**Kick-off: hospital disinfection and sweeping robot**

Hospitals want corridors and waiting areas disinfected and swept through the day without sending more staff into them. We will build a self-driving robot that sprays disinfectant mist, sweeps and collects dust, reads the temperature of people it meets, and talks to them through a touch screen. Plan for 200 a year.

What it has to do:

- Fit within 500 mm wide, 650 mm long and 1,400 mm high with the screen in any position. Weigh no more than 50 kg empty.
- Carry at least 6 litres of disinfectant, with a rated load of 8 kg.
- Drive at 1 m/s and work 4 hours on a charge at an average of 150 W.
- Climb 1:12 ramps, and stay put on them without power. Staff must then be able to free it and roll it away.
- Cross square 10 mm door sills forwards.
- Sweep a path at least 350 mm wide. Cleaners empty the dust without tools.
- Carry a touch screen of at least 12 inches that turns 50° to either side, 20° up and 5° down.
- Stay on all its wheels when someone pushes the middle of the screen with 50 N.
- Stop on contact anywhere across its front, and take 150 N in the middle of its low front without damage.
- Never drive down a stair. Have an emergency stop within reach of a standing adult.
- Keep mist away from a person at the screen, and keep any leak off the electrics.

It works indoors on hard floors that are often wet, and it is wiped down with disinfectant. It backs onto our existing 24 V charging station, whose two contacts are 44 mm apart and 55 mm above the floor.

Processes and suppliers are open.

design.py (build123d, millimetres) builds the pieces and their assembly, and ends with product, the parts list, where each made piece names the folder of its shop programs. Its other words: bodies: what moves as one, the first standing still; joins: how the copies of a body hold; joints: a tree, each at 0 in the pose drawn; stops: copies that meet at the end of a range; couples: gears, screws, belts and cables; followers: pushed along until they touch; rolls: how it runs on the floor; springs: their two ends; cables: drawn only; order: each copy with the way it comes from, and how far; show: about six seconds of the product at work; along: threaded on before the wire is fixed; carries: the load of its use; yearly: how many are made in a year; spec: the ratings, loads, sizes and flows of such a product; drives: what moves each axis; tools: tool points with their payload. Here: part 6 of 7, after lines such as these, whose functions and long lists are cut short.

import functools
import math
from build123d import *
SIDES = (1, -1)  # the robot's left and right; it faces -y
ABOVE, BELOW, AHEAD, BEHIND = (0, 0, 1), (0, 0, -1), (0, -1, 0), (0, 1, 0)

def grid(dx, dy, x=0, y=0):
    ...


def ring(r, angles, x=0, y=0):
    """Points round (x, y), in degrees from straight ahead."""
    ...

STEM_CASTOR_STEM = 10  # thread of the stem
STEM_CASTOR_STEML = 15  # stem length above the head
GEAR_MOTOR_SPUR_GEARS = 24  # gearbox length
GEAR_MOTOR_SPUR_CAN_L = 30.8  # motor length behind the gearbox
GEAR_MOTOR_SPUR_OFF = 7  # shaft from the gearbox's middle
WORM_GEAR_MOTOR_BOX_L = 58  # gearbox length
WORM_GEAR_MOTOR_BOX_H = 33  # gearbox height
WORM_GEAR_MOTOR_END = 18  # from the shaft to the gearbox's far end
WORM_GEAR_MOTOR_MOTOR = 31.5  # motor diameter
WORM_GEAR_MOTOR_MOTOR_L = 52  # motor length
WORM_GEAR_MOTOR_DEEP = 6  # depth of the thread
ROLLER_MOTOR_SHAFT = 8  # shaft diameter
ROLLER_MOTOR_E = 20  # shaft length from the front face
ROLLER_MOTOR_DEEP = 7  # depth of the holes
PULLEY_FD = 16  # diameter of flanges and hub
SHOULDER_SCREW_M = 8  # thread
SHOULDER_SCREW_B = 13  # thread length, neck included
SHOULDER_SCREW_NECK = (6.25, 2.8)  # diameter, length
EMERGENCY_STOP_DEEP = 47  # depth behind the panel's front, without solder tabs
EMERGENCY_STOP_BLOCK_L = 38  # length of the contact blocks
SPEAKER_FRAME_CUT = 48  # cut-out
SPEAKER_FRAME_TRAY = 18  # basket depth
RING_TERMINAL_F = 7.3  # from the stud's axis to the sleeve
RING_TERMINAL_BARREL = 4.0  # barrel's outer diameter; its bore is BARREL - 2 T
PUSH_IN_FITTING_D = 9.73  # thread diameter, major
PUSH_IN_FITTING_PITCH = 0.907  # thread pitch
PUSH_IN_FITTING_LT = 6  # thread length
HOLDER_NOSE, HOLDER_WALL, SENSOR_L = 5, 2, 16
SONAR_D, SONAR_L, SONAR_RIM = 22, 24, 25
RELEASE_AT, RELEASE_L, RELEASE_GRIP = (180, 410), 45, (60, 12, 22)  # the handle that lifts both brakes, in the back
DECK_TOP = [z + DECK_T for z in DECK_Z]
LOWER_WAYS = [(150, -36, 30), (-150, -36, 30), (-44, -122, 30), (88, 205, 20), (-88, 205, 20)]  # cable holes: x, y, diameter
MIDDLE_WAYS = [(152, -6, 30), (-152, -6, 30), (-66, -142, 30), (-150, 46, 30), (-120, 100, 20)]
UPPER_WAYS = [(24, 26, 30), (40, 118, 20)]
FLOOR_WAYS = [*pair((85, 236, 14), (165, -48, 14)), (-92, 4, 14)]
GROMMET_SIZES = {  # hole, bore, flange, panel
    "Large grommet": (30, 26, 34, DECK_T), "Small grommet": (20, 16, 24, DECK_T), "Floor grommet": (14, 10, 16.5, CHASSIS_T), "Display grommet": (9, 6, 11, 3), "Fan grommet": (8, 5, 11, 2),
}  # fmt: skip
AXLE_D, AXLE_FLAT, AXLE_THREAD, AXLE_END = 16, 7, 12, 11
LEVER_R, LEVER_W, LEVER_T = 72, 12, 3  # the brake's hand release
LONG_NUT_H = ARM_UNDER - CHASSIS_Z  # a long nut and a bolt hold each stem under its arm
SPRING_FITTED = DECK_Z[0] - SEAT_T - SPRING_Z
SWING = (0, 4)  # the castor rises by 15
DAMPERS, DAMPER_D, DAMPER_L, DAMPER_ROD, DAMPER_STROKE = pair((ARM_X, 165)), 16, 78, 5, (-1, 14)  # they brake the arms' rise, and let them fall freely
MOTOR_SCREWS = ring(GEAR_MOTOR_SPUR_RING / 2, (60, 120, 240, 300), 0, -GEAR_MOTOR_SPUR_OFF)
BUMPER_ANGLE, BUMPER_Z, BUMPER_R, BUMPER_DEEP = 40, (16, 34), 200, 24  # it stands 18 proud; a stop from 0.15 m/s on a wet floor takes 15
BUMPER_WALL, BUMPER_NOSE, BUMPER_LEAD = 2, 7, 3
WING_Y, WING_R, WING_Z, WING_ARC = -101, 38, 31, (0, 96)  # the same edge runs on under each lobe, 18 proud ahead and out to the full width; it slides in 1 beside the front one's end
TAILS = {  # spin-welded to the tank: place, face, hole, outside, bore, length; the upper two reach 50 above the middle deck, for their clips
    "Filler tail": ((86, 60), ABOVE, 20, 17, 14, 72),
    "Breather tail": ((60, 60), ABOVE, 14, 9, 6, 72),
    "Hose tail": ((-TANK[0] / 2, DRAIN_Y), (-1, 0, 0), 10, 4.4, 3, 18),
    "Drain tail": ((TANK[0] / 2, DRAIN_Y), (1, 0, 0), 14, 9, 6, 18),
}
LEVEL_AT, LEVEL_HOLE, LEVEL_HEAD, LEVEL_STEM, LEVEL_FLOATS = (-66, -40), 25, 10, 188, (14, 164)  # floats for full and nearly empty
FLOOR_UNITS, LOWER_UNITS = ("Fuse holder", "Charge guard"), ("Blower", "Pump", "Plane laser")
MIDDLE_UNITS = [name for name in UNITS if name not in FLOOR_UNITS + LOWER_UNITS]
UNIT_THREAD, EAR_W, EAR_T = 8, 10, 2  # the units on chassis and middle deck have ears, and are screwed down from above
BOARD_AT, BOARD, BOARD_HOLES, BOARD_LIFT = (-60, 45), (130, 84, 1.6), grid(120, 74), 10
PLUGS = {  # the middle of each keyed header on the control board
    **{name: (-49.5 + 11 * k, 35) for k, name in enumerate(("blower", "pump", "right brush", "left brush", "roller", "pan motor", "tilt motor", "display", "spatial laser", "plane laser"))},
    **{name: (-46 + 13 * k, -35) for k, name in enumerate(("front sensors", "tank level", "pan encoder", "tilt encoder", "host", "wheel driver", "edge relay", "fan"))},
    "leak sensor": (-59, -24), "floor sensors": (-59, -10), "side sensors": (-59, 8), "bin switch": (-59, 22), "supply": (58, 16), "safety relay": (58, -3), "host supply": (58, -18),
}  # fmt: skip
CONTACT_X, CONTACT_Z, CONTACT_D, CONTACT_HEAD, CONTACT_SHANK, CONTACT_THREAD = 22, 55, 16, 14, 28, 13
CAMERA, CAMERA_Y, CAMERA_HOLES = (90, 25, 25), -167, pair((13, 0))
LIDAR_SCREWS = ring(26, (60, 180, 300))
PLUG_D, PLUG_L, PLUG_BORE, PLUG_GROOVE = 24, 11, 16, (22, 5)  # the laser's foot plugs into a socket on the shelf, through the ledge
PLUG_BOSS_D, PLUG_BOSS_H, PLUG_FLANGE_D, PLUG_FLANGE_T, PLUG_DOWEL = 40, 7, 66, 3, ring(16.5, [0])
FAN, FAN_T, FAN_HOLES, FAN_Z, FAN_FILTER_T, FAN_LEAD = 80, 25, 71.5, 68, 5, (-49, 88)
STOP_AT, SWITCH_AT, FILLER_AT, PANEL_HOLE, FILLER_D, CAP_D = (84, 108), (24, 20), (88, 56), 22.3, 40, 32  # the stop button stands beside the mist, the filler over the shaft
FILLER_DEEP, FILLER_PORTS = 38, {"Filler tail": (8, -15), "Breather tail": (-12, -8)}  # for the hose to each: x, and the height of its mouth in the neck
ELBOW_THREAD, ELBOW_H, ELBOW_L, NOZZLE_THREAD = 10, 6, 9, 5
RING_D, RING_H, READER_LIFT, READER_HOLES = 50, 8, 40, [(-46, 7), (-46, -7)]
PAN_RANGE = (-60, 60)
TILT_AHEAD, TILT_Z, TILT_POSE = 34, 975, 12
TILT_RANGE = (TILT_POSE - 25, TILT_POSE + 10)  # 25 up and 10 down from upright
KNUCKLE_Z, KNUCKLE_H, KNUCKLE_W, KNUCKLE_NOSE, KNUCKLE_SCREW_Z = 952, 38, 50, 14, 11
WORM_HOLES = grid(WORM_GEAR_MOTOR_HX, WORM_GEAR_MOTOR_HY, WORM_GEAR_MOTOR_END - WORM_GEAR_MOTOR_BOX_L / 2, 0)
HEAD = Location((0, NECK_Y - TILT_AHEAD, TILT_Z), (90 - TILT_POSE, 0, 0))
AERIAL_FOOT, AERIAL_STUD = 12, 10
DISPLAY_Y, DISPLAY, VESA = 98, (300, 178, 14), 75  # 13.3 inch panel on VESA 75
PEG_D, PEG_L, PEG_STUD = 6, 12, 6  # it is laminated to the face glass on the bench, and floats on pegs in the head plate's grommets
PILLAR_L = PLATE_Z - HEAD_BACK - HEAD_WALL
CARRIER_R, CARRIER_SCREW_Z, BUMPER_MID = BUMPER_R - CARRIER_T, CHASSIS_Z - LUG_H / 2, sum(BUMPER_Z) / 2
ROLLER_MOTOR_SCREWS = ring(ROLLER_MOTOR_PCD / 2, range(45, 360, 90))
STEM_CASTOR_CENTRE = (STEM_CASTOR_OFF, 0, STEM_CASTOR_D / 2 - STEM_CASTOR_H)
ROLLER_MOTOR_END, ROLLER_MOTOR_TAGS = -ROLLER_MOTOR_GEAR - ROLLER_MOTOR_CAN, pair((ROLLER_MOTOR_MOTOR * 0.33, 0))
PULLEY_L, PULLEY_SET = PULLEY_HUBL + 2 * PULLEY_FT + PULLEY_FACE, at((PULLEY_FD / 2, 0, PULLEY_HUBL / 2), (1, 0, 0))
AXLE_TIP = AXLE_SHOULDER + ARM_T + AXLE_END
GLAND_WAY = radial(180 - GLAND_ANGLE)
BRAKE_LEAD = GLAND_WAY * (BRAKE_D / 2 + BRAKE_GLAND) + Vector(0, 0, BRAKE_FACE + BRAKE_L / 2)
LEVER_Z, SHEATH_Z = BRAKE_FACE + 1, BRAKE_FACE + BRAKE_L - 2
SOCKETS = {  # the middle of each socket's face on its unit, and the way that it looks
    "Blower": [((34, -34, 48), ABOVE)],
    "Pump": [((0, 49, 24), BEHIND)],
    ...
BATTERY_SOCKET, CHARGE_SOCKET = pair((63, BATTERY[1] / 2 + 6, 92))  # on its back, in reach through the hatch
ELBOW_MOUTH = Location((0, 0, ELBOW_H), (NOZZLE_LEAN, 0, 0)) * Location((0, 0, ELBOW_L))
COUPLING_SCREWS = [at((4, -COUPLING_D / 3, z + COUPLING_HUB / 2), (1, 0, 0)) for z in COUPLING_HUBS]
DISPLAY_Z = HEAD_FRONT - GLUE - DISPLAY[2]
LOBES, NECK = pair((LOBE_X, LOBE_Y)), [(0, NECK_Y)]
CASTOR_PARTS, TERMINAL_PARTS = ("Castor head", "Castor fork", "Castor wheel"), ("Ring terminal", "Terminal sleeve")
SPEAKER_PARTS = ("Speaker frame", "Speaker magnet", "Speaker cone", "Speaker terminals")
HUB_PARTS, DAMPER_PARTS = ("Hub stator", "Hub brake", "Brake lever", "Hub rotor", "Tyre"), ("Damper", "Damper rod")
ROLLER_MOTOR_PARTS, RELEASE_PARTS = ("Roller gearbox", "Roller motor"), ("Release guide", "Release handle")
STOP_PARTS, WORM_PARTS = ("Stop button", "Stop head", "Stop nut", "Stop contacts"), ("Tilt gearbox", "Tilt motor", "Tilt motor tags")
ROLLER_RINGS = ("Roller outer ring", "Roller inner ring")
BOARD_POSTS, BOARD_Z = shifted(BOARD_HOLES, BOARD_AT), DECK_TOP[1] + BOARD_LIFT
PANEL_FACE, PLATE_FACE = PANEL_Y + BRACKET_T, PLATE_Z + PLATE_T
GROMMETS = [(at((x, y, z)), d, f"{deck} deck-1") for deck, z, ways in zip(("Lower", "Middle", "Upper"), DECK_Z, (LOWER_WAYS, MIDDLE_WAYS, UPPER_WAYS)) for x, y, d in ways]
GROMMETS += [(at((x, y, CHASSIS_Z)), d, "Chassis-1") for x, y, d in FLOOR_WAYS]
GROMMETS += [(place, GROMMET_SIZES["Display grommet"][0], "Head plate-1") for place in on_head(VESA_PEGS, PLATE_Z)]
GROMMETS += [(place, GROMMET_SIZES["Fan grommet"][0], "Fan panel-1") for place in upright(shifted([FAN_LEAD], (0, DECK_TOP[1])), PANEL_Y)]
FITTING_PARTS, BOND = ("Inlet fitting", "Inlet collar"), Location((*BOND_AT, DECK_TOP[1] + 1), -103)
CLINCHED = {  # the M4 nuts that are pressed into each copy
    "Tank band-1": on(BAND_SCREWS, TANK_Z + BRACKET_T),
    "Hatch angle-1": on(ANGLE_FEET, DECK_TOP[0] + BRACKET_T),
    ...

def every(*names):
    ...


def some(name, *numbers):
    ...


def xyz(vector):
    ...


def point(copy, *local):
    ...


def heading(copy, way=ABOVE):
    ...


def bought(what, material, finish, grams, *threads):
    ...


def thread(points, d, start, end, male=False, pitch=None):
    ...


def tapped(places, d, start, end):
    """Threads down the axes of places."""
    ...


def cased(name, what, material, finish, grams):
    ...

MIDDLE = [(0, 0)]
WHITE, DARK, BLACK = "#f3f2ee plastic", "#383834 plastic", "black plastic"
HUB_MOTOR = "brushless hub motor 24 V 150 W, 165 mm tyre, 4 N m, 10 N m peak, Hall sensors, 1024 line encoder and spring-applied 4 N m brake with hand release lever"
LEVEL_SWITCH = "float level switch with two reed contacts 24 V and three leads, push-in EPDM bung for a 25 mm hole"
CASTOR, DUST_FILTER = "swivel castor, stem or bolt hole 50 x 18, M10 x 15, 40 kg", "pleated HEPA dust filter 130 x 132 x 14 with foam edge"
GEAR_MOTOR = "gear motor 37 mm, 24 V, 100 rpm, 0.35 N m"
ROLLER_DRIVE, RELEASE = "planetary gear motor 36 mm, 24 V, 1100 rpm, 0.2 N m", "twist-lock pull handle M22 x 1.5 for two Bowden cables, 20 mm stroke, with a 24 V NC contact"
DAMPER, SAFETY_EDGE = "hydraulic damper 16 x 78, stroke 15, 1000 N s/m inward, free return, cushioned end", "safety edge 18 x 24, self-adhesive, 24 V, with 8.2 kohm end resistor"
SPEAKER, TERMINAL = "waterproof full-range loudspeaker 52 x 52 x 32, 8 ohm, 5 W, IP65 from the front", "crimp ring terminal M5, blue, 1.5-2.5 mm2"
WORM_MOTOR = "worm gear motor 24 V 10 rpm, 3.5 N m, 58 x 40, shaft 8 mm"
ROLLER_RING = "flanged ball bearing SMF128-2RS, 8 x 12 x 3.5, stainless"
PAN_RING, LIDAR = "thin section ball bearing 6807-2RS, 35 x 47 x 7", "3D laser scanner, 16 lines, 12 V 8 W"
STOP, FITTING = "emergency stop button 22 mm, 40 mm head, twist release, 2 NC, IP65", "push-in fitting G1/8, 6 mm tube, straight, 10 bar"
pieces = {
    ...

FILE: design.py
    "Castor head": bought(CASTOR, "zinc steel", "zinc steel", 37, thread(MIDDLE, STEM_CASTOR_STEM, 0, STEM_CASTOR_STEML, True)),
    "Castor fork": bought(CASTOR, "zinc steel", "zinc steel", 57),
    "Castor wheel": bought(CASTOR, "rubber", "dark grey rubber", 32),
    "Omni wheel": bought("double omni wheel 100 x 40, 12 polyurethane rollers, ball bearings, bore 10, 40 kg", "PA6", "dark grey rubber", 260),
    "Shoulder screw": bought("shoulder screw 10 x 40, M8, ISO 7379, 12.9", "alloy steel 12.9", "blackened steel", 38.9, thread(MIDDLE, SHOULDER_SCREW_M, -SHOULDER_SCREW_NECK[1], -SHOULDER_SCREW_B, True)),
    "Damper": bought(DAMPER, "steel", "blackened steel", 70, thread(MIDDLE, 5, 0, -UNIT_THREAD - 2)),
    "Damper rod": bought(DAMPER, "steel", "chrome", 10),
    "Long nut": bought("hexagon coupling nut DIN 6334 M10 x 30", "steel", "zinc steel", 42, thread(MIDDLE, STEM_CASTOR_STEM, 0, LONG_NUT_H)),
    "Arm bush": bought("flanged plain bush 10 x 12 x 10, flange 18, plastic", "filled pa6 with solid lubricant", "dark grey plastic", 0.71),
    "Hub stator": bought(HUB_MOTOR, "steel", "steel", 1400, thread(MIDDLE, AXLE_THREAD, AXLE_TIP, AXLE_TIP - AXLE_END - 0.5, True)),
    "Hub brake": bought(HUB_MOTOR, "steel", "zinc steel", 750),
    "Brake lever": bought(HUB_MOTOR, "steel", "zinc steel", 20),
    "Release guide": bought(RELEASE, "zinc alloy", "nickel", 60, thread(MIDDLE, 22, 0, -16, True, 1.5)),
    "Release handle": bought(RELEASE, "PA6", "red plastic", 25),
    "Hub rotor": bought(HUB_MOTOR, "aluminium", "dark grey paint", 1200),
    "Tyre": bought(HUB_MOTOR, "polyurethane", "black rubber", 340),
    **{name: bought(GEAR_MOTOR, "steel", "zinc steel", 158, thread(MOTOR_SCREWS, 3, 0, -3)) for name in ("Brush motor", "Pan motor")},
    **{name: bought(GEAR_MOTOR, "steel", "steel", 7) for name in ("Brush shaft", "Pan motor shaft")},
    "Tilt gearbox": bought(WORM_MOTOR, "zinc alloy", "zinc alloy", 230, thread(WORM_HOLES, 4, 0, -WORM_GEAR_MOTOR_DEEP)),
    "Tilt motor": bought(WORM_MOTOR, "nickel steel", "nickel", 160),
    "Tilt motor tags": bought(WORM_MOTOR, "brass", "brass", 0.22),
    "Tilt motor shaft": bought(WORM_MOTOR, "steel", "steel", 18.7),
    "Ring terminal": bought(TERMINAL, "copper, tinned", "tin", 0.76),
    "Terminal sleeve": bought(TERMINAL, "pvc", "blue plastic", 0.09),
    "Side brush": bought("side brush 104 mm, nylon tufts", "PA6", "#55514d plastic", 70),
    "Brush strip": bought("strip brush 13 high, nylon bristles", "PA6", BLACK, 1.5),
    "Pick-up lip": bought("bevelled squeegee blade 22 x 2", "rubber NBR", "black rubber", 9),
    "Roller brush": bought("roller brush 50 x 168, nylon bristles, stainless 8 mm shaft with a flat", "PA6", "#55514d plastic", 160),
    "Roller outer ring": bought(ROLLER_RING, "stainless steel", "stainless steel", 0.8),
    "Roller inner ring": bought(ROLLER_RING, "stainless steel", "stainless steel", 0.4),
    "Roller gearbox": bought(ROLLER_DRIVE, "steel and zinc", "steel", 121.9, thread(ROLLER_MOTOR_SCREWS, 3, 0, -ROLLER_MOTOR_DEEP)),
    "Roller motor": bought(ROLLER_DRIVE, "zinc steel", "grey zinc steel", 215),
    "Roller motor shaft": bought(ROLLER_DRIVE, "steel C45", "steel", 11),
    "Pulley": bought("timing pulley GT2, 20 teeth, 6 mm belt, bore 8", "aluminium 6061", "aluminium", 4.7, tapped([PULLEY_SET], 3, 0, (PULLEY_FD - ROLLER_MOTOR_SHAFT) / 2)),
    "Roller belt": bought("timing belt round-tooth 2 mm, 6 wide, endless, 158 long, 79 teeth", "rubber", "black rubber", 1.2),
    "Bin switch": bought("reed switch 24 V, normally open, self-adhesive", "ABS", BLACK, 3),
    "Leak sensor": bought("leak sensor 24 V with two stainless electrodes, self-adhesive", "ABS", "white plastic", 4),
    **{name: bought("T-section seam seal 7 x 5, self-adhesive, cut from the roll", "rubber EPDM", "#d8d7d2 rubber", grams) for name, grams in (("Collar seal", 22), ("Waist seal", 12), ("Left seal", 16), ("Right seal", 16))},
    "Battery": bought("LiFePO4 battery pack 24 V 25 Ah with protection board and thermistor", "ABS", "blue plastic", 5400),
    **cased("Blower", "brushless suction blower 24 V 60 W", "PA6-GF30", BLACK, 420),
    **cased("Pump", "diaphragm pump 24 V 15 W, 7 bar, with strainer, bypass valve and 6 mm push-in ports", "PP", BLACK, 450),
    **cased("Plane laser", "2D laser scanner 12 V 3 W", "PC", BLACK, 130),
    **cased("Host computer", "fanless x86 computer 9 to 36 V 30 W with Wi-Fi, 4G and audio amplifier", "aluminium", "dark grey paint", 850),
    **cased("Wheel driver", "two-channel hub servo driver 24 V 300 W, 2 x 15 A peak, CAN, with quick-stop and forward-inhibit inputs and two brake outputs", "aluminium", "black paint", 430),
    **cased("Safety relay", "two-channel safety relay 24 V 6 A, with contacts delayed by 1 s", "PA6", "yellow plastic", 160),
    **cased("Edge relay", "safety edge relay 24 V for three 8.2 kohm edges, 15 ms, automatic reset, with a signal contact", "PA6", "yellow plastic", 90),
    **cased("Fuse holder", "fuse holder with 30 A fuse", "PA6", BLACK, 40),
    **cased("Charge guard", "ideal diode module 30 V with 10 A fuse", "PA6", BLACK, 40),
    **cased("Contactor", "contactor 24 V coil, 50 A", "PBT-GF30", BLACK, 130),
    "Spatial laser": bought(LIDAR, "aluminium", "#f3f2ee paint", 520, thread(LIDAR_SCREWS, 4, 0, UNIT_THREAD)),
    "Spatial laser window": bought(LIDAR, "PC", "#536676 plastic", 40),
    "Depth camera": bought("time-of-flight depth camera 5 V 3 W, USB", "aluminium", "black paint", 80, thread(CAMERA_HOLES, 3, 0, UNIT_THREAD)),
    "Drop sensor": bought("infrared drop sensor 5 V", "ABS", BLACK, 6),
    "Range sensor": bought("time-of-flight range sensor 5 V, 2 m, 8 x 8 zones over 45 degrees", "ABS", DARK, 4),
    "Toe sensor": bought("infrared obstacle sensor 5 V", "ABS", DARK, 16),
    "Dock sensor": bought("infrared dock sensor 5 V, left, middle and right beam", "ABS", DARK, 16),
    "Sonar": bought("ultrasonic sensor 40 kHz 5 V, 22 mm", "ABS", DARK, 12),
    "Side sonar": bought("ultrasonic sensor 40 kHz 5 V, 22 mm, raised face", "ABS", WHITE, 14),
    "Microphone": bought("electret microphone 8 mm", "aluminium", "grey plastic", 1),
    **{name: bought(SAFETY_EDGE, "rubber EPDM", "#4a4643 rubber", grams) for name, grams in (("Bumper", 57), ("Corner bumper", 17))},
    "Dust filter": bought(DUST_FILTER, "PP", "white plastic", 42),
    "Filter seal": bought(DUST_FILTER, "foam", "dark grey foam", 2),
    "Filler tail": bought("spin-weld hose tail for 17 mm hose", "HDPE", "grey plastic", 7),
    "Breather tail": bought("spin-weld hose tail for 9 mm hose, long", "HDPE", "grey plastic", 4),
    "Drain tail": bought("spin-weld hose tail for 9 mm hose", "HDPE", "grey plastic", 2),
    "Hose tail": bought("spin-weld hose tail for 6 x 4 tube", "HDPE", "grey plastic", 1),
    "Level switch": bought(LEVEL_SWITCH, "PP", "white plastic", 30),
    "Level bung": bought(LEVEL_SWITCH, "rubber EPDM", "black rubber", 5),
    "Drain coupling": bought("valved panel coupling M22 x 1.5 with tail for 9 mm hose", "PP", WHITE, 7, thread(MIDDLE, 22, 0, -16, True, 1.5)),
    "Nozzle elbow": bought("adjustable 45 degree elbow M5, with O-ring", "stainless steel", "blackened steel", 8, thread(MIDDLE, 5, 0, -ELBOW_THREAD, True), tapped([ELBOW_MOUTH], 5, 0, NOZZLE_THREAD + 1)),
    "Inlet fitting": bought(FITTING, "brass", "nickel", 14.1, thread(MIDDLE, PUSH_IN_FITTING_D, 0, -PUSH_IN_FITTING_LT, True, PUSH_IN_FITTING_PITCH)),
    "Inlet collar": bought(FITTING, "pom", "blue plastic", 0.26),
    "Mist nozzle": bought("misting nozzle M5, 0.2 mm, with O-ring and anti-drip valve", "stainless steel", "blackened steel", 2, thread(MIDDLE, 5, 0, -NOZZLE_THREAD, True)),
    "Filler neck": bought("panel filler neck M40 x 1.5 with gasket, hose tail and breather tail", "PP", BLACK, 16, thread(MIDDLE, FILLER_D, 0, -18, True, 1.5), thread(MIDDLE, CAP_D, 3, -10, False, 2)),
    "Filler cap": bought("vented filler cap M32 x 2", "PP", "grey plastic", 12, thread(MIDDLE, CAP_D, 3, -6, True, 2)),
    "Filler nut": bought("panel nut M40 x 1.5", "PA6", BLACK, 4, thread(MIDDLE, FILLER_D, 0, 6, False, 1.5)),
    "Neck seal": bought("V-ring seal for a 38 mm shaft", "rubber EPDM", "black rubber", 4),
    "Tilt coupling": bought("Oldham coupling 30 x 33, clamping hubs with D-bores 12 and 8, 12 N m", "aluminium", "aluminium", 48, tapped(COUPLING_SCREWS, 4, 4.75, 14)),
    "Stop button": bought(STOP, "PA6", "yellow plastic", 14, thread(MIDDLE, 22, -13, -0.5, True, 1.5)),
    "Stop nut": bought(STOP, "PA6", "grey plastic", 4, thread(MIDDLE, 22, -8, -2, False, 1.5)),
    "Stop contacts": bought(STOP, "PA6", "grey plastic", 28),
    "Stop head": bought(STOP, "PA6", "red plastic", 14),
    "Main switch": bought("rotary main switch 22 mm, 24 V 40 A, IP65 with panel gasket", "PA6", BLACK, 45, thread(MIDDLE, 22, 0, -13, True, 1.5)),
    "Panel nut": bought("panel nut M22 x 1.5", "PA6", "grey plastic", 2, thread(MIDDLE, 22, 0, 5, False, 1.5)),
    "Large grommet": bought("rubber grommet for a 30 mm hole, 30 x 26, 3 mm panel", "rubber", "black rubber", 3),
    "Small grommet": bought("rubber grommet for a 20 mm hole, 20 x 16, 3 mm panel", "rubber", "black rubber", 1.7),
    "Floor grommet": bought("rubber grommet for a 14 mm hole, 14 x 10, 5 mm panel", "rubber", "black rubber", 0.9),
    "Display grommet": bought("rubber grommet for a 9 mm hole, 9 x 6, 3 mm panel", "rubber", "black rubber", 0.4),
    "Fan grommet": bought("rubber grommet for an 8 mm hole, 8 x 5, 2 mm panel", "rubber", "black rubber", 0.3),
    "Display peg": bought("round spacer 6 x 12 with an M4 x 6 stud", "brass", "nickel", 3.3, thread(MIDDLE, 4, 0, PEG_STUD, True)),
    "Board standoff": bought("hexagon standoff M3 x 10", "brass", "nickel", 1.6, thread(MIDDLE, 3, 0, BOARD_LIFT)),
    "Reader standoff": bought("hexagon standoff M3 x 40", "brass", "nickel", 6.5, thread(MIDDLE, 3, 0, READER_LIFT)),
    "Fan": bought("axial fan 80 x 80 x 25, 24 V 2 W, 64 m3/h", "PBT-GF30", BLACK, 80),
    "Fan filter": bought("fan filter 80 x 80 with felt", "PP", BLACK, 12),
    "Speaker frame": bought(SPEAKER, "zinc steel", "zinc steel", 67),
    "Speaker magnet": bought(SPEAKER, "hard ferrite", "black ferrite", 37),
    "Speaker cone": bought(SPEAKER, "PET", BLACK, 1.4),
    "Speaker terminals": bought(SPEAKER, "tinned brass on fibre board", "tin", 0.4),
    "Pan outer ring": bought(PAN_RING, "steel", "steel", 19),
    "Pan inner ring": bought(PAN_RING, "steel", "steel", 10),
    "Sleeve circlip": bought("shaft circlip DIN 471 35 x 1.5, groove 33 x 1.6", "spring steel", "blackened steel", 4),
    "Pan encoder ring": bought("magnetic encoder ring 50, bore 35", "steel", "blackened steel", 55),
    "Pan encoder reader": bought("magnetic encoder reader, absolute, 5 V", "PA6", BLACK, 10),
    "Tilt encoder": bought("magnetic angle encoder, absolute 14 bit, 5 V", "PA6", BLACK, 10),

    "Display": bought("touch display 13.3 inch, 12 V 8 W, VESA 75", "aluminium", "black paint", 720, thread(grid(VESA, VESA), 4, 0, UNIT_THREAD)),
    "Face camera": bought("camera 5 V, USB", "ABS", BLACK, 12),
    "Thermal camera": bought("thermal camera 5 V, USB", "aluminium", "#8d8a88 paint", 12),
    "Aerial": bought("Wi-Fi and 4G swivel aerial 112 mm, M6 stud", "TPE", WHITE, 16, thread(MIDDLE, 6, 0, -AERIAL_STUD, True)),
}
for name in ("Sleeve circlip", "Speaker cone", "Roller belt", *GROMMET_SIZES):
    pieces[name]["flexible"] = True
pieces["Top screw"]["finish"] = "stainless steel"

HANDS = {1: "left", 2: "right"}
CLINCH_HOSTS = dict(zip(every("Clinch nut"), [host for host, places in CLINCHED.items() for _ in places]))
GROMMET_HOSTS = dict(zip(every(*GROMMET_SIZES), [host for hole, *_ in GROMMET_SIZES.values() for *_, d, host in GROMMETS if d == hole]))
bodies = {"frame": ["Chassis-1"]}
joints, drives, springs, stops, followers = [], [], [], [], []


def held_by(host, hosts=CLINCH_HOSTS):
    return [copy for copy in hosts if hosts[copy] == host]


def hinge(name, parent, body, copies, at_copy, axis, local=(0, 0, 0), **more):
    bodies[body] = copies
    joints.append({"name": name, "type": "hinge", "on": parent, "moves": body, "at": point(at_copy, *local), "axis": list(axis), **more})


for k, hand in HANDS.items():
    arm = [f"{name}-{k}" for name in ("Swing arm", "Long nut", "Castor bolt", "Spring seat", "Seat screw", "Castor head")] + some("Arm bush", k, k + 2)
    hinge(f"{hand} swing", "frame", f"{hand} arm", arm, f"Swing arm-{k}", (1, 0, 0), range=list(SWING))
    hinge(f"{hand} wheel", "frame", f"{hand} wheel", [f"Hub rotor-{k}", f"Tyre-{k}"], f"Tyre-{k}", (1, 0, 0))
    brush = [f"{name}-{k}" for name in ("Brush shaft", "Brush hub", "Hub set screw", "Side brush")] + some("Brush screw", 3 * k - 2, 3 * k - 1, 3 * k)
    hinge(f"{hand} brush", "frame", f"{hand} brush", brush, f"Brush shaft-{k}", ABOVE)
    drives.append({"joint": f"{hand} wheel", "by": [f"Hub stator-{k}", f"Hub rotor-{k}"], "rated": 4, "peak": 10, "speed": 695, "brake": True})
    drives.append({"joint": f"{hand} brush", "by": [f"Brush motor-{k}", f"Brush shaft-{k}"], "rated": 0.35, "peak": 1, "speed": 480})
    springs.append({"copy": f"Wheel spring-{k}", "from": [f"{hand} arm", point(f"Wheel spring-{k}", 0, 0, 0)], "to": ["frame", point(f"Wheel spring-{k}", 0, 0, SPRING_FITTED)]})
    stops.append({"joint": f"{hand} swing", "at": SWING[0], "between": [f"Swing arm-{k}", f"Arm buffer-{k}"]})
    stops.append({"joint": f"{hand} swing", "at": SWING[1], "between": some("Spring seat", k, k + 2)})
    hinge(f"{hand} front wheel", "frame", f"{hand} front wheel", [f"Omni wheel-{k}"], f"Omni wheel-{k}", (1, 0, 0))
    hinge(f"{hand} castor swivel", f"{hand} arm", f"{hand} castor fork", [f"Castor fork-{k}"], f"Castor fork-{k}", ABOVE)
    hinge(f"{hand} castor wheel", f"{hand} castor fork", f"{hand} castor wheel", [f"Castor wheel-{k}"], f"Castor wheel-{k}", (1, 0, 0), STEM_CASTOR_CENTRE)
    hinge(f"{hand} damper", "frame", f"{hand} damper rod", [f"Damper rod-{k}"], f"Damper rod-{k}", ABOVE, (0, 0, -DAMPER_L), type="slide", range=list(DAMPER_STROKE))
    followers.append({"joint": f"{hand} damper", "between": [f"Damper rod-{k}", f"Swing arm-{k}"], "toward": -1})
hinge("roller", "frame", "roller", ["Roller brush-1", "Pulley-2", "Pulley set screw-2", *every("Roller inner ring")], "Roller brush-1", (1, 0, 0))
hinge("roller motor", "frame", "roller motor", ["Roller motor shaft-1", "Pulley-1", "Pulley set screw-1"], "Roller motor shaft-1", (1, 0, 0))
drives.append({"joint": "roller", "by": ["Roller gearbox-1", "Roller motor shaft-1"], "rated": 0.2, "peak": 0.3, "speed": 6600})
hinge("pan", "frame", "neck", every(
    "Neck sleeve", "Pan gear", "Gear screw", "Pan stop screw", "Pan inner ring", "Sleeve circlip", "Pan encoder ring", "Neck knuckle", "Knuckle screw",
    "Neck seal", "Neck shroud", "Shroud screw", "Tilt shaft", "Shaft screw", "Tilt coupling", "Coupling screw", "Tilt magnet", "Tilt inner ring", "Tilt motor shaft",
), "Pan gear-1", ABOVE, range=list(PAN_RANGE))  # fmt: skip
hinge("pan pinion", "frame", "pinion", every("Pan motor shaft", "Pan pinion", "Pinion set screw"), "Pan pinion-1", ABOVE)
hinge("tilt", "neck", "head", every(
    "Head plate", "Tilt cheek", "Tilt outer ring", "Cheek screw", "Tilt encoder", "Encoder screw", *WORM_PARTS, "Tilt motor screw", "Motor mount", "Mount screw", "Head pillar",
    "Pillar screw", "Display", "Display peg", "Display grommet", "Head rim", "Head back", "Crown", "Face glass", "Face camera", "Thermal camera", "Aerial", "Aerial nut",
) + held_by("Motor mount-1") + some("Dowel", 2, 3) + [copy for name in ("Square lug", "Square lug insert", "Square lug screw") for copy in some(name, 5, 6, 7, 8)], "Tilt shaft-1", (1, 0, 0), range=list(TILT_RANGE))  # fmt: skip
drives.append({"joint": "pan", "by": ["Pan motor-1", "Pan motor shaft-1"], "rated": 1, "peak": 3, "speed": 60})
drives.append({"joint": "tilt", "by": ["Tilt gearbox-1", "Tilt motor shaft-1"], "rated": 3.5, "peak": 7, "speed": 30, "brake": True})  # no brake: the worm locks itself


def joined(how, host, copies):
    return [[copy, host, how] for copy in copies]


def paired(how, copies, hosts):
    return [[copy, host, how] for copy, host in zip(copies, hosts)]


IN_FRONT_SHELL = every("Laser window", "Camera window", "Toe sensor", "Side sonar", "Microphone") + some("Sonar", 1, 2)
IN_REAR_SKIRT = every("Vent grille", "Dock sensor") + some("Sonar", 3, 4)
CORNER_CARRIERS = every("Left corner carrier", "Right corner carrier")
LUGS = {
    "Front shell-1": some("Square lug", 1, 2) + some("Slant lug", 1, 2) + every("Top lug"),
    "Rear skirt-1": some("Square lug", 3, 4) + some("Slant lug", 3, 4),
    "Head rim-1": some("Square lug", 5, 6, 7, 8),
}
joins = [
    *joined("glue", "Front shell-1", IN_FRONT_SHELL + CORNER_CARRIERS + every("Range holder", "Left seal", "Right seal")),
    *joined("glue", "Rear skirt-1", IN_REAR_SKIRT + ["Waist seal-1"]),
    *joined("glue", "Back shell-1", every("Air duct", "Louvre hood")),  # adhesive sealant, all round
    *[join for cover, lugs in LUGS.items() for join in joined("glue", cover, lugs)],
    *paired("press", every("Square lug insert", "Top lug insert"), every("Square lug", "Top lug")),  # knurled inserts, set with heat
    *joined("press", "Floor nozzle-1", every("Sole insert")),
    *paired("glue", every("Corner bumper"), CORNER_CARRIERS),
    *joined("glue", "Nozzle sole-1", every("Brush strip", "Pick-up lip")),
    *joined("glue", "Roller brush-1", every("Roller inner ring")),  # retaining compound
    *joined("glue", "Drip tray-1", every("Overflow pipe", "Leak sensor")),
    *joined("glue", "Top tray-1", every("Hose shaft", "Upper deck")),
    *paired("glue", every("Bin switch", "Duct gasket", "Collar seal", "Spray bar"), every("Lower deck", "Fan panel", "Shoulder rim", "Spray cover")),
    *paired("glue", every("Bumper", "Range sensor", "Thermal camera", "Tilt magnet"), every("Bumper carrier", "Range holder", "Crown", "Tilt shaft")),
    *paired("glue", every("Bin hood", "Bin gasket", "Hatch"), every("Lower deck", "Bin hood", "Dust bin")),
    *joined("glue", "Hatch-1", every("Hatch magnet")),
    *joined("magnet", "Hatch angle-1", some("Hatch magnet", 1, 2)),
    *paired("glue", every("Foam pad", "Arm buffer"), every("Battery strap", "Tank band", "Axle block")),
    *joined("weld", "Tank-1", every(*TAILS)),  # spin welded
    *paired("press", every("Level bung", "Filter seal", "Neck seal", "Dowel"), every("Tank", "Dust bin", "Neck sleeve", "Laser foot", "Tilt cheek")),
    *joined("clamp", "Tilt coupling-1", every("Tilt shaft", "Tilt motor shaft")),
    *joined("glue", "Top plate-1", every("Shoulder rim", "Neck cover")),  # a bead of adhesive sealant, which keeps drips out
    *joined("glue", "Head rim-1", every("Face glass", "Face camera")),
    *joined("glue", "Face glass-1", every("Display")),  # optically bonded
    *joined("glue", "Head back-1", every("Crown")),
    *paired("press", every("Arm bush"), every("Swing arm") * 2),
    *[[copy, host, "press"] for copy, host in CLINCH_HOSTS.items()],
    *joined("press", "Fan panel-1", every("Speaker nut")),
    *joined("press", "Top plate-1", every("Cover nut")),
    *joined("press", "Pan housing-1", every("Pan outer ring")),
    *joined("glue", "Neck sleeve-1", every("Pan inner ring", "Pan encoder ring")),  # retaining compound
    *[[copy, host, "snap"] for copy, host in GROMMET_HOSTS.items()],
    *paired("press", every("Tilt outer ring"), every("Tilt cheek")),
    *joined("press", "Tilt shaft-1", every("Tilt inner ring")),
    *paired("snap", every("Pin clip", "Sleeve circlip"), every("Pivot pin", "Neck sleeve")),
]


def put(copies, way=None, travel=60):
    """Steps for copies that don't touch; without a way, each comes down its own axis."""
    ways = {}
    for copy in every(copies) if isinstance(copies, str) else copies:
        ways.setdefault(tuple(xyz(way)) if way else tuple(heading(copy)), []).append(copy)
    return [{"put": group, "from": list(w), "travel": travel} for w, group in ways.items()]


def put_under(copies, travel=60):
    """For copies that come from the far end of their own axis."""
    return [step for copy in (every(copies) if isinstance(copies, str) else copies) for step in put([copy], heading(copy, BELOW), travel)]


def aside(name, first, steps, way, travel, then=None):
    """A group that is built on the bench, then put in."""
    way_in = {"path": [xyz(Vector(way) * travel), list(then)]} if then else {"from": xyz(way), "travel": travel}
    return [{"group": name, "steps": [{"put": first}, *steps]}, {"put": [f"@{name}"], **way_in}]


def lug_steps(cover):
    steps = []
    for lug in LUGS[cover]:
        steps += put([lug], heading(lug, BELOW if cover == "Head rim-1" else (-1, 0, 0)), 30)
        steps += [] if "Slant" in lug else put([lug.replace("-", " insert-")], travel=10)
    return steps


def grommets(host):
    return put(held_by(host, GROMMET_HOSTS), travel=10)


def clinch_nuts(host):
    return put(held_by(host), travel=4)


def bracket(copy, travel=100, *steps):
    """With its nuts, and what else is fitted on the bench."""
    return aside(copy.lower().replace("-", " "), [copy], [*clinch_nuts(copy), *steps], ABOVE, travel)


def terminals(*numbers):
    return [copy for name in TERMINAL_PARTS for copy in some(name, *numbers)]


def copies_of(names, k):
    return [f"{name}-{k}" for name in names]


def one_by_one(k, *names):
    return [step for copy in copies_of(names, k) for step in put([copy])]


def tier(name, k):
    return every(name)[4 * k : 4 * k + 4]


FACE_WAY = heading("Head plate-1")
order = [{"put": ["Chassis-1"]}, *grommets("Chassis-1")]
order += put("Arm clevis") + put("Clevis screw")
order += aside("front axle", ["Axle beam-1"], put("Omni wheel") + put("Shoulder screw"), BELOW, 120) + put("Beam screw")
for k, hand in HANDS.items():
    outward, inward = (SIDES[k - 1], 0, 0), (-SIDES[k - 1], 0, 0)
    order += aside(f"{hand} wheel", [f"Axle block-{k}"], [
        *put(copies_of(HUB_PARTS, k), outward), *one_by_one(k, "Axle washer", "Axle nut", "Axle set screw"), *put(some("Arm buffer", k), ABOVE),
    ], BELOW, 180) + put(tier("Axle block screw", k - 1))  # fmt: skip
    order += aside(f"{hand} arm", [f"Swing arm-{k}"], put(some("Arm bush", k, k + 2)) + one_by_one(k, "Spring seat", "Seat screw"), ABOVE, 120)
    order += put(some("Pivot pin", k), inward) + put(some("Pin clip", k), ABOVE)
    order += aside(f"{hand} castor", copies_of(CASTOR_PARTS, k), one_by_one(k, "Long nut"), BELOW, 110) + one_by_one(k, "Castor bolt", "Wheel spring")
order += aside("bumper", ["Bumper carrier-1"], put("Bumper block", BELOW) + put("Carrier screw") + put("Bumper", AHEAD), BELOW, 60) + put("Bumper block screw")
order += put("Lower post") + put(tier("Post foot screw", 0)) + put(every(*FLOOR_UNITS)) + put("Floor unit screw")
for k, hand in HANDS.items():
    order += put([f"Brush motor-{k}", f"Brush shaft-{k}"], ABOVE) + put(tier("Motor washer", k - 1)) + put(tier("Brush motor screw", k - 1))
    order += aside(f"{hand} brush", [f"Brush hub-{k}"], put(some("Side brush", k), BELOW) + put(some("Brush screw", 3 * k - 2, 3 * k - 1, 3 * k)), BELOW, 60)
order += put("Hub set screw", travel=20) + put("Drop sensor", BELOW) + put("Drop sensor screw")
order += aside("floor nozzle", ["Floor nozzle-1"], [
    *put("Sole insert", travel=10), {"put": every(*ROLLER_MOTOR_PARTS, "Roller motor shaft"), "path": [[-ROLLER_MOTOR_E - 2, 0, 0], [0, 0, -60]]}, *put("Roller motor screw"),
    *one_by_one(1, "Pulley", "Pulley set screw"), *aside("roller", ["Roller brush-1"], put(copies_of(ROLLER_RINGS, 1)) + put(copies_of(ROLLER_RINGS, 2)) + one_by_one(2, "Pulley", "Pulley set screw"), BELOW, 60),
    {"put": ["Roller belt-1"], "in_place": "wound"}, *aside("sole", ["Nozzle sole-1"], put("Pick-up lip", BEHIND) + put("Brush strip", BELOW), BELOW, 60), *put("Sole screw"),
], BELOW, 80) + put("Nozzle screw")  # fmt: skip
order += aside("contacts", ["Contact block-1"], put("Charging contact", BEHIND) + put(some("Contact washer", 1, 2)) + put(some("Contact nut", 1, 2)) + put(terminals(1, 2)) + put(some("Contact nut", 3, 4)), BELOW, 60) + put("Block screw")
order += bracket("Battery strap-2", 160, *put(some("Foam pad", 2))) + put(some("Strap screw", 3, 4))
order += put("Battery", BEHIND, 380) + bracket("Battery strap-1", 160, *put(some("Foam pad", 1))) + put(some("Strap screw", 1, 2))  # the way that it is changed, through the hatch
order += aside("depth camera", ["Camera stand-1"], put("Depth camera") + put("Camera screw"), ABOVE, 100) + put("Stand screw")
order += aside("lower deck", ["Lower deck-1"], [
    *clinch_nuts("Lower deck-1"), *grommets("Lower deck-1"), *aside("drip tray", ["Drip tray-1"], put_under("Overflow pipe") + put("Leak sensor"), ABOVE, 200),
    *put(every(*LOWER_UNITS, "Middle post", "Bin switch")), *bracket("Hatch angle-1"), *put(tier("Post foot screw", 1)), *put(every(*DAMPER_PARTS), BELOW), *put("Damper screw"),
    *aside("tank", ["Tank-1"], put(every(*TAILS)) + put(every("Level switch", "Level bung"), travel=200), ABOVE, 220), *bracket("Tank band-1", 220, *put(some("Foam pad", 3))),
    *put("Lower unit screw"), *put("Tray screw"), *put("Plane laser screw"), *put(some("Spring seat", 3, 4)), *put(some("Seat screw", 3, 4)), *put("Bin hood", BELOW), *put("Bin gasket", BELOW),
], ABOVE, 200) + put(tier("Post top screw", 0))  # fmt: skip
order += aside("middle deck", ["Middle deck-1"], [
    *clinch_nuts("Middle deck-1"), *grommets("Middle deck-1"), *put("Board standoff"), *put(tier("Board screw", 0)), *put("Control board"), *put(tier("Board screw", 1)),
    *put(every(*MIDDLE_UNITS)), *put("Middle unit screw"), *put(some("Contact washer", 3)), *put(terminals(3)), *put("Bond screw"), *put("Bond nut"),
    *bracket("Laser shelf-1", 100, *put("Laser socket"), *put("Socket screw")),
    *bracket("Fan panel-1", 100, *put("Speaker nut", travel=4), *grommets("Fan panel-1"), *put("Duct gasket"), *put("Fan"), *put("Fan filter"), *put("Fan screw"), *put(every(*SPEAKER_PARTS)), *put("Speaker screw")),
    *put("Bracket screw"), *put(some("Shell block", 1, 2)), *put(some("Shell block screw", 1, 2)), *put("Upper post"), *put(tier("Post foot screw", 2)),
], ABOVE, 100) + put(tier("Post top screw", 1))  # fmt: skip
order += aside("upper deck", ["Upper deck-1"], [
    *grommets("Upper deck-1"), *put(some("Shell block", 3, 4), BELOW), *put(some("Shell block screw", 3, 4)),
    *aside("pan housing", ["Pan housing-1"], put(["Pan outer ring-1", "Pan inner ring-1"], ABOVE) + put(["Pan outer ring-2", "Pan inner ring-2"], BELOW), BELOW, 60), *put("Housing screw"),
    *put(["Pan motor-1", "Pan motor shaft-1"], BELOW), *put(tier("Motor washer", 2)), *put("Pan motor screw"), *put("Pan pinion"), *put("Pinion set screw", travel=15),
    *aside("sleeve", ["Neck sleeve-1"], put("Pan gear", BELOW, 100) + put("Gear screw", travel=20) + put("Pan stop screw"), ABOVE, 100),
    *put("Sleeve circlip", BELOW), *put("Pan encoder ring", BELOW), *put("Reader standoff", BELOW), *put(some("Reader screw", 1, 2)),
    *put("Pan encoder reader", BELOW), *put(some("Reader screw", 3, 4)),
], ABOVE, 100) + put(tier("Post top screw", 2)) + bracket("Top bridge-1") + bracket("Top bridge-2") + put("Bridge screw")  # fmt: skip
order += aside("hose shaft", ["Top tray-1"], put_under("Hose shaft"), ABOVE, 420)
order += aside("front shell", ["Front shell-1"], [
    *put(IN_FRONT_SHELL), *lug_steps("Front shell-1"), *aside("range sensor", ["Range holder-1"], put_under("Range sensor"), BEHIND, 40),
    *put(CORNER_CARRIERS, BEHIND), *put_under("Corner bumper"), *put(every("Left seal", "Right seal"), BEHIND),
], AHEAD, 260) + put(some("Square lug screw", 1, 2)) + put(some("Slant lug screw", 1, 2)) + put("Top lug screw")  # fmt: skip
order += aside("laser", every("Spatial laser", "Spatial laser window"), [
    *aside("laser foot", ["Laser foot-1"], put(some("Dowel", 1), BELOW), BELOW, 30), *put("Laser screw"),
], ABOVE, PLUG_L + PLUG_BOSS_H + 0.5, (0, -140, 0)) + put("Lock screw")  # fmt: skip
order += aside("rear skirt", ["Rear skirt-1"], [
    *put(IN_REAR_SKIRT), *lug_steps("Rear skirt-1"), *put("Drain coupling"), *put(every(*RELEASE_PARTS)), *put(some("Panel nut", 2, 3), travel=50), *put("Waist seal"),
], BEHIND, 280) + put(some("Square lug screw", 3, 4)) + put(some("Slant lug screw", 3, 4))  # fmt: skip
order += aside("drawer", ["Dust bin-1"], put(every("Dust filter", "Filter seal")) + put("Hatch") + put_under("Hatch magnet"), BEHIND, 160)
order += aside("shoulder", ["Top plate-1"], [
    *put("Neck cover"), *put("Neck cover screw"), *put("Cover nut", travel=4),
    *put(every("Stop button", "Stop head")), *put_under("Stop nut"), *put_under("Stop contacts"), *put("Main switch"), *put("Filler neck"), *put(some("Panel nut", 1)), *put("Filler nut"), *put("Filler cap"), *put("Shoulder rim", travel=100), *put_under("Collar seal"),
], ABOVE, 160) + put("Top screw", travel=20) + put("Neck seal")  # fmt: skip
order += aside("spray bar", ["Spray bar-1"], [
    *put("Spray cover"), *put("Nozzle elbow"), *put("Mist nozzle"), *put(every(*FITTING_PARTS)),
], (-1, 0, 0), 9.5, xyz(Vector(heading("Top plate-1")) * 40)) + put("Cover screw", travel=20)  # fmt: skip
order += aside("knuckle", ["Neck knuckle-1"], put("Tilt shaft", travel=100) + put("Shaft screw") + put("Tilt magnet"), ABOVE, 40) + put("Knuckle screw") + put("Neck shroud", BEHIND) + put("Shroud screw")
for k, hand in HANDS.items():
    order += aside(f"{hand} cheek", [f"Tilt cheek-{k}"], put([f"Tilt outer ring-{k}", f"Tilt inner ring-{k}"], heading(f"Tilt cheek-{k}", BELOW)) + put_under(some("Dowel", k + 1)), heading(f"Tilt cheek-{k}"), 50)
order += put("Tilt encoder") + put("Encoder screw") + put("Tilt coupling")
order += aside("head plate", ["Head plate-1"], grommets("Head plate-1") + put_under("Head pillar") + put(tier("Pillar screw", 0)), FACE_WAY, 160) + put("Cheek screw")
order += aside("tilt drive", ["Motor mount-1"], clinch_nuts("Motor mount-1") + put(every(*WORM_PARTS, "Tilt motor shaft"), (1, 0, 0)) + put("Tilt motor screw"), (1, 0, 0), 60)
order += put("Mount screw") + put("Coupling screw", travel=30)
order += aside("face", ["Head rim-1"], [
    *lug_steps("Head rim-1"), *put_under("Face camera"), *aside("laminate", ["Face glass-1"], put_under("Display") + put_under("Display peg"), FACE_WAY, 60),
], FACE_WAY, 60) + put(some("Square lug screw", 5, 6, 7, 8), travel=20)  # fmt: skip
order += aside("head back", ["Head back-1"], [
    *put("Aerial"), *put("Aerial nut", travel=12), *aside("crown", ["Crown-1"], put("Thermal camera"), heading("Crown-1", BEHIND), 80),
], heading("Head plate-1", BELOW), PILLAR_L + 4, xyz(Vector(heading("Head plate-1", BEHIND)) * 320)) + put(tier("Pillar screw", 1))  # fmt: skip
order += aside("back shell", ["Back shell-1"], put("Air duct", AHEAD) + put("Louvre hood", BEHIND), BEHIND, 220) + put("Shell screw")


# ---------------------------------------------------------------- harness and hoses

BEND = 3.5  # radius of a cable's bends, in diameters
NECK_LANES = ring(8.5, range(0, 360, 40), *NECK[0])


def cable(d, colour, *corners, bend=BEND):
    """Straight runs with round bends; a corner is a point on the frame, or a body and a point."""
    owners = [c[0] if len(tuple(c)) == 2 else "frame" for c in corners]
    spots = [Vector(c[1] if len(tuple(c)) == 2 else c) for c in corners]
    runs = [b - a for a, b in zip(spots, spots[1:])]
    ways = [run.normalized() for run in runs]
    cuts = [0, *(bend * d * math.tan(math.radians(a.get_angle(b)) / 2) for a, b in zip(ways, ways[1:])), 0]
    share = [1, *(min(1, (run.length - 0.5) / max(a + b, 0.1)) for run, a, b in zip(runs, cuts, cuts[1:])), 1]
    cuts = [cut * min(a, b) for cut, a, b in zip(cuts, share, share[1:])]
    through = []
    for k, way in enumerate(ways):
        if k == 0 or cuts[k] > 0.2:
            through.append([owners[k], xyz(spots[k] + way * cuts[k]), xyz(way)])
        through.append([owners[k + 1], xyz(spots[k + 1] - way * cuts[k + 1]), xyz(way)])
    return [{"d": d, "finish": f"{colour} plastic", "through": through}]


def beside(p, by):
    return (p[0], Vector(p[1]) + by) if len(tuple(p)) == 2 else Vector(p) + by


def twin(d, tags, *corners):
    """A black and a red wire, each from its own terminal along one way to neighbouring pins; the red one takes pin 1."""
    apart = [Vector(0.6, 0.45, 0.45) * d * side for side in SIDES]
    return [c for colour, tag, by in zip(("black", "red"), tags, apart) for c in cable(d, colour, *tag, *[beside(p, by) for p in corners[:-1]], beside(corners[-1], Vector(by.X, by.Y, 0)))]


def level(p, z):
    return (p[0], p[1], z)


def down(z, p):
    """From a height straight down into a socket."""
    return [level(p, z), p]


def over(z, a, b):
    return [a, level(a, z), *down(z, b)]


def header(name, dx=0):
    return (BOARD_AT[0] + PLUGS[name][0] + dx, BOARD_AT[1] + PLUGS[name][1], BOARD_Z + BOARD[2] + 1)


def socket(name, k=0, dx=0):
    return tuple(point(f"{name}-1", *(Vector(SOCKETS[name][k][0]) + (dx, 0, -0.8))))


def host(k):
    return socket("Host computer", k)


def out_of(copy, start, way, length, body=None):
    """The end of a lead on a piece, and the corner after it."""
    ends = [tuple(point(copy, *start)), tuple(point(copy, *(Vector(start) + Vector(way) * length)))]
    return [(body, p) for p in ends] if body else ends


def in_head(x, y, z):
    return ("head", (HEAD * Location((x, y, z))).position)


def riser(way, dx, dy, low, high):
    """Up through a hole in the lower deck and its fellow in the middle deck."""
    under, above = ((x + dx, y + dy) for x, y, _ in (LOWER_WAYS[way], MIDDLE_WAYS[way]))
    return [level(under, low), level(under, 300), level(above, 410), level(above, high)]


def rear_way(dx, dy, low, high):
    x, y, _ = MIDDLE_WAYS[3]
    return [(x + dx, y + dy, low), (x + dx, y + dy, high)]


def neck_way(lane, start):
    """From a socket up through the neck's bore, in which the cable twists."""
    x, y = NECK_LANES[lane]
    return [start, level(start, 690), (x, y, 756), ("neck", (x, y, KNUCKLE_Z + KNUCKLE_H + 8)), ("neck", (x, y - 5, TILT_Z + 55))]


def motor_tags(copy, length):
    back = -GEAR_MOTOR_SPUR_GEARS - GEAR_MOTOR_SPUR_CAN_L - 6
    return sorted((out_of(copy, (x, -GEAR_MOTOR_SPUR_OFF, back), BELOW, length) for x in (11, -11)), reverse=True)


def sonar_tail(copy, dx):
    return out_of(copy, (dx, 0, -SONAR_L), BELOW, 9 if "Side" in copy else 14)


def slot_tail(copy, dx):
    return out_of(copy, (dx, 0, -SENSOR_L - 5.2), BELOW, 12)


def drop_tail(k, dx, length=90):
    return out_of(f"Drop sensor-{k}", (dx, 0, 0), ABOVE, length)


def stop_wire(dx, side):
    """Those on the left go round behind the contact blocks."""
    mouth = (dx, side * (EMERGENCY_STOP_BLOCK_L / 2 - 6), 8 - EMERGENCY_STOP_DEEP)
    tail = out_of("Stop contacts-1", mouth, (0, side, 0), 13 - dx / 2)
    x, y, z = UPPER_WAYS[1][0] + dx / 2, UPPER_WAYS[1][1] - side * 2.5, tail[1][2]
    detour = [(tail[1][0], 134 - dx / 2, z), (x + 14, 134 - dx / 2, z)] if side < 0 else []
    return cable(2, "yellow", *tail, *detour, (x, y, z), (x, y, 780), *down(680, socket("Safety relay", 2, dx / 2 + side * 1.2)))


def corner_lead(k, *corners):
    """From a corner bumper up through the chassis."""
    side = SIDES[k - 1]
    tail = out_of(f"Corner bumper-{k}", (0, -WING_R - BUMPER_WALL, BUMPER_MID - BUMPER_Z[0]), BEHIND, 16)
    way = (side * FLOOR_WAYS[2][0], FLOOR_WAYS[2][1])
    return cable(BUMPER_LEAD, "black", *tail, (side * 168, -90, 44), level(way, 44), level(way, 120), *corners)


def release_cable(k):
    """A Bowden cable from the handle to a brake: its sheath, and the bare wire from the sheath's stop to the lever."""
    side, (x, y, _) = SIDES[k - 1], LOWER_WAYS[k + 2]
    top = out_of("Release guide-1", (side * 4, 0, -RELEASE_L), BELOW, 38)
    foot = out_of(f"Hub brake-{k}", (0, LEVER_R, SHEATH_Z), ABOVE, 50)
    wire = cable(1.6, "grey", point(f"Hub brake-{k}", 0, LEVER_R, SHEATH_Z), point(f"Hub brake-{k}", 0, LEVER_R, LEVER_Z))
    return wire + cable(5, "black", *top, (side * 40, 130, 340), (x, y, 300), (x, y, foot[0][2]), (side * 79, 150, foot[0][2]), *foot[::-1], bend=8)


def level_wire(colour, k):
    x, y, _ = MIDDLE_WAYS[1]
    tail = out_of("Level switch-1", (-LEVEL_HOLE / 2 - 2, 2 * k, LEVEL_HEAD / 2), (-1, 0, 0), 20)
    return cable(1.4, colour, *tail, (x, y + 2 * k, tail[1][2]), (x, y + 2 * k, 502), *down(502 + 2 * k, header("tank level", 2 * k)))


def switch_wire(dx):
    return out_of("Main switch-1", (dx, 0, -40), BELOW, 40)


def tail_end(name):
    """A hose is pushed on for the width of its clip, and more."""
    return tuple(point(f"{name}-1", 0, 0, TAILS[name][-1] - 14))


def speaker_wires(k, z):
    tags = [out_of(f"Speaker terminals-{k}", (x, -SPEAKER_FRAME_CUT / 2 + 0.8, -SPEAKER_FRAME_TRAY - 1.25), AHEAD, 14) for x in (3, -3)]
    return twin(1.6, tags, (tags[0][1][0] - 3, 90, 654), *down(z, host(k + 10)))


def aerial_lead(k, lane):
    tail = out_of(f"Aerial-{k}", (0, 0, -12), BELOW, 20, "head")
    return cable(3, "black", *neck_way(lane, host(k + 3)), in_head(SIDES[k - 1] * 13, 100, -36), in_head(SIDES[k - 1] * 60, 144, 0), *tail[::-1])


BATTERY_POLES = [out_of("Battery-1", Vector(BATTERY_SOCKET) + (0, -0.8, dz), BEHIND, 17) for dz in (-6, 6)]
CHARGE_POLES = [out_of("Battery-1", Vector(CHARGE_SOCKET) + (0, -0.8, dz), BEHIND, 14) for dz in (-4, 4)]
*CONTACT_TAILS, BOND_TAIL = [out_of(copy, (RING_TERMINAL_F + 2, 0, RING_TERMINAL_BARREL / 2), (1, 0, 0), reach) for copy, reach in zip(every("Ring terminal"), (15, 15, 24))]
MOTOR_TAILS = [out_of(f"Hub brake-{k}", BRAKE_LEAD, GLAND_WAY, reach) for k, reach in zip(HANDS, (50, 16))]
ROLLER_TAGS = [out_of("Roller motor-1", (x, 0, ROLLER_MOTOR_END - 6), BELOW, 14) for x, _ in ROLLER_MOTOR_TAGS]
FILLER_PORT = {name: out_of("Filler neck-1", (x, 0, 12 - FILLER_DEEP), BELOW, 50) for name, (x, _) in FILLER_PORTS.items()}
WORM_BACK = WORM_GEAR_MOTOR_END - WORM_GEAR_MOTOR_BOX_L - WORM_GEAR_MOTOR_MOTOR_L - 8
WORM_TAGS = [out_of("Tilt motor tags-1", (WORM_BACK, s * WORM_GEAR_MOTOR_MOTOR * 0.33, -WORM_GEAR_MOTOR_BOX_H / 2), (-1, 0, 0), 8, "head") for s in SIDES]
FAN_WAY = (FAN_LEAD[0], PANEL_FACE + 4, DECK_TOP[1] + FAN_LEAD[1])
DISPLAY_SOCKET_Z = DISPLAY_Z - 5.2

# Rails
#   24 V 25 Ah battery -> 30 A fuse beside its socket -> main switch, in 6 mm2: live while the switch is on; control board (8 A), host computer (1.3 A), both relays, fan
#   24 V drive rail, through the contactor: wheel driver (2 x 6.3 A, 2 x 15 A peak) and its brake outputs (2 x 0.5 A)
#   24 V motor rail, through a relay on the control board: its motor outputs (5.5 A, 9 A peak); each outlet of the board has a fuse or a current limit of its own
#   12 V 3 A, converter on the control board: 3D laser, 2D laser, display (1.6 A in all)
#   5 V 3 A, converter on the control board: sonars, range, toe, dock and drop sensors, encoders, and 3.3 V for the controller (0.4 A in all)
#   5 V from the host's USB ports: depth, face and thermal cameras
#   charging, 8 A: contacts -> ideal diode and 10 A fuse -> the battery's protection board; the diode keeps the contacts dead off the dock
#   0 V is bonded to the frame at one stud on the middle deck, in 2.5 mm2
# Loads, their driver or input, and their cable
#   hub motors with Hall sensors, encoders and brakes: wheel driver, channels 1 and 2; one 6 mm cable from each, up the left riser; they speed up and slow down at 0.5 m/s2
#   their brakes close by spring without current, and hold 2 x 4 N m; a 1:12 ramp asks for 2 x 1.7 with the tank full
#   the handle in the back lifts both brakes through Bowden cables, with or without power; the robot then rolls with about 20 N
#   side brushes, 0.3 A and 1 A stalled, fused at 0.5 A; roller, 0.7 A and 7 A stalled, fused at 2 A: low-side switches on the control board; wire pairs up the right riser
#   a shunt under each of these three switches tells the controller of a jam, and it switches off within 0.5 s
#   the left side brush has its pair crossed at the motor, so that the two turn against each other and both sweep inward
#   blower 2.5 A, pump 0.6 A: low-side switches; cables up the rear way. The bin switch lies in the blower's gate drive, so it cannot run with the drawer out
#   fan 0.1 A: a fused outlet that is always on; it blows the bay's air out through the duct, so no mist is drawn in
#   pan motor 1 A and tilt motor 2.5 A stalled: H-bridges on the control board; wire pairs, the tilt's through the neck; its worm holds the head
#   pan and tilt encoders: timer inputs of the control board; the tilt's cable through the neck
#   the wheels are held still whenever the pan encoder doesn't read straight ahead
#   front sonars, range and toe sensors; side and rear sonars and dock sensor; drop sensors: three chains on the control board's sensor bus
#   the range sensor finds a stair 820 ahead over the robot's whole width, and a quick stop from 1 m/s takes 450
#   near obstacles and edges, and in reverse, it moves at 0.15 m/s; from whichever side an edge comes, a drop sensor crosses it before a wheel that carries does
#   level switch: two inputs of the control board, up the right riser; at full the speakers sound, at nearly empty the pump stops
#   leak sensor: an input of the control board, up the right riser; when it is wet the pump stops and the speakers sound
#   stop button, 2 NC, and the release handle's contact in series with it: inputs of the safety relay
#   the safety relay drops the board's relay and calls the wheel driver's quick stop at once; 1 s later it opens the contactor, and the brakes close
#   bumper and corner bumpers, each watched through its end resistor: edge relay; leads up the front way and the left riser
#   the edge relay opens the wheel driver's forward inhibit, which stops both wheels and lets them only reverse; the contactor stays in,
#   the board reads the signal contact and backs the robot off by 50, and the relay resets when the edge is free
#   lasers, cameras, display, microphone, speakers, aerials: the host's ports; wheel driver: CAN; host: serial link to the control board
# Cables are tied to the posts and brackets, those to a cover have a plug behind it, and the hoses have ear clips on their tails; these are not drawn
cables = [
    # supply and stop circuit
    *cable(4.5, "red", *BATTERY_POLES[0], *down(136, socket("Fuse holder", 0))),
    *cable(4.5, "red", *down(204, socket("Fuse holder", 1))[::-1], (93, 100, 204), (112, 66, 204), *riser(0, 5, 7, 196, 560), (28, 26, 740), *switch_wire(4)[::-1]),
    *cable(4.5, "black", *BATTERY_POLES[1], (92, 104, 190), (112, 58, 196), *riser(0, -6, -6, 184, 510), *down(510, socket("Wheel driver", 4, 3))),
    *cable(4.5, "red", *switch_wire(-4), (20, 26, 740), (118, 22, 630), *down(600, socket("Contactor", 1, 3))),
    *cable(4.5, "orange", *over(530, socket("Contactor", 0, 3), socket("Wheel driver", 3))),
    *cable(4.5, "red", *down(570, socket("Contactor", 1, -3))[::-1], (112, 24, 570), (20, 24, 570), *down(570, tuple(Vector(header("supply")) + (0, -3.6, 0)))),
    *cable(4.5, "black", *over(554, socket("Wheel driver", 5, -3), tuple(Vector(header("supply")) + (0, 3.6, 0)))),
    *cable(4, "black", *over(530, header("host supply"), host(13))),
    *cable(3, "grey", *over(578, header("safety relay"), socket("Safety relay", 0))),
    *cable(3, "grey", *down(584, socket("Safety relay", 1, 3))[::-1], (56, 104, 584), (118, 104, 584), *down(584, socket("Contactor", 2))),
    *cable(3, "grey", *down(590, socket("Safety relay", 1, -3))[::-1], (12, 60, 590), *down(590, socket("Wheel driver", 6))),
    *cable(3.6, "green", *BOND_TAIL, level(BOND_TAIL[1], 522), *down(522, socket("Wheel driver", 5, 3))),
    *[c for dx in (5, -5) for side in SIDES for c in stop_wire(dx, side)],
    *cable(2.4, "red", *CONTACT_TAILS[1], (-83, 234, CONTACT_Z), (-83, 234, 130), *down(130, socket("Charge guard", 1))),
    *cable(2.4, "red", *CHARGE_POLES[0], *down(140, socket("Charge guard", 0))),
    *cable(2.4, "black", *CONTACT_TAILS[0], (-10, 213, CONTACT_Z), (-60, 213, CONTACT_Z), (-86, 237, CONTACT_Z), (-86, 237, 140), (-92, 190, 171), (-86, 107, 171), *CHARGE_POLES[1][::-1]),
    *cable(BUMPER_LEAD, "black", (0, -BUMPER_R - BUMPER_WALL, BUMPER_MID), (0, -176, BUMPER_MID), (18, -176, 50), (18, -176, 96), (34, -150, 108), *riser(2, 7, 2, 108, 597), (-20, -72, 597), (60, -80, 597), *down(597, socket("Edge relay", 0, -4))),
    *corner_lead(1, *riser(0, 10, 1, 170, 570), *down(570, socket("Edge relay", 0, 4))),
    *corner_lead(2, (-170, -60, 190), (-130, -132, 190), (130, -132, 190), (170, -60, 190), *riser(0, 0, -9, 190, 580), *down(580, socket("Edge relay", 0))),
    *cable(3, "grey", *over(568, socket("Edge relay", 1), socket("Wheel driver", 7))),
    *cable(3, "grey", *over(562, socket("Edge relay", 2), header("edge relay"))),
    *cable(3, "yellow", *out_of("Release guide-1", (0, -6, -RELEASE_L), BELOW, 14), (-70, 134, 416), (-108, 134, 424), (-117, 103, 424), (-117, 103, 600), *down(600, socket("Safety relay", 3))),
    *release_cable(1),
    *release_cable(2),
    # motors
    *cable(6, "black", *MOTOR_TAILS[0], *riser(0, -5, 6, 168, 540), (106, -2, 540), *down(540, socket("Wheel driver", 1))),
    *cable(6, "black", *MOTOR_TAILS[1], level(MOTOR_TAILS[1][1], 200), (-128, 90, 212), (-100, -8, 212), (60, -24, 212), *riser(0, 6, -4, 196, 550), (156, -60, 550), *down(550, socket("Wheel driver", 0))),
    *cable(3, "grey", *over(544, socket("Wheel driver", 2), header("wheel driver"))),
    *twin(2, motor_tags("Brush motor-1", 14)[::-1], (145, -95, 176), (145, -95, 205), (116, -126, 205), (-124, -126, 205), *riser(1, 6, -4, 205, 520), *down(520, header("left brush"))),
    *twin(2, motor_tags("Brush motor-2", 14), (-145, -95, 176), *riser(1, -6, -4, 176, 526), *down(526, header("right brush"))),
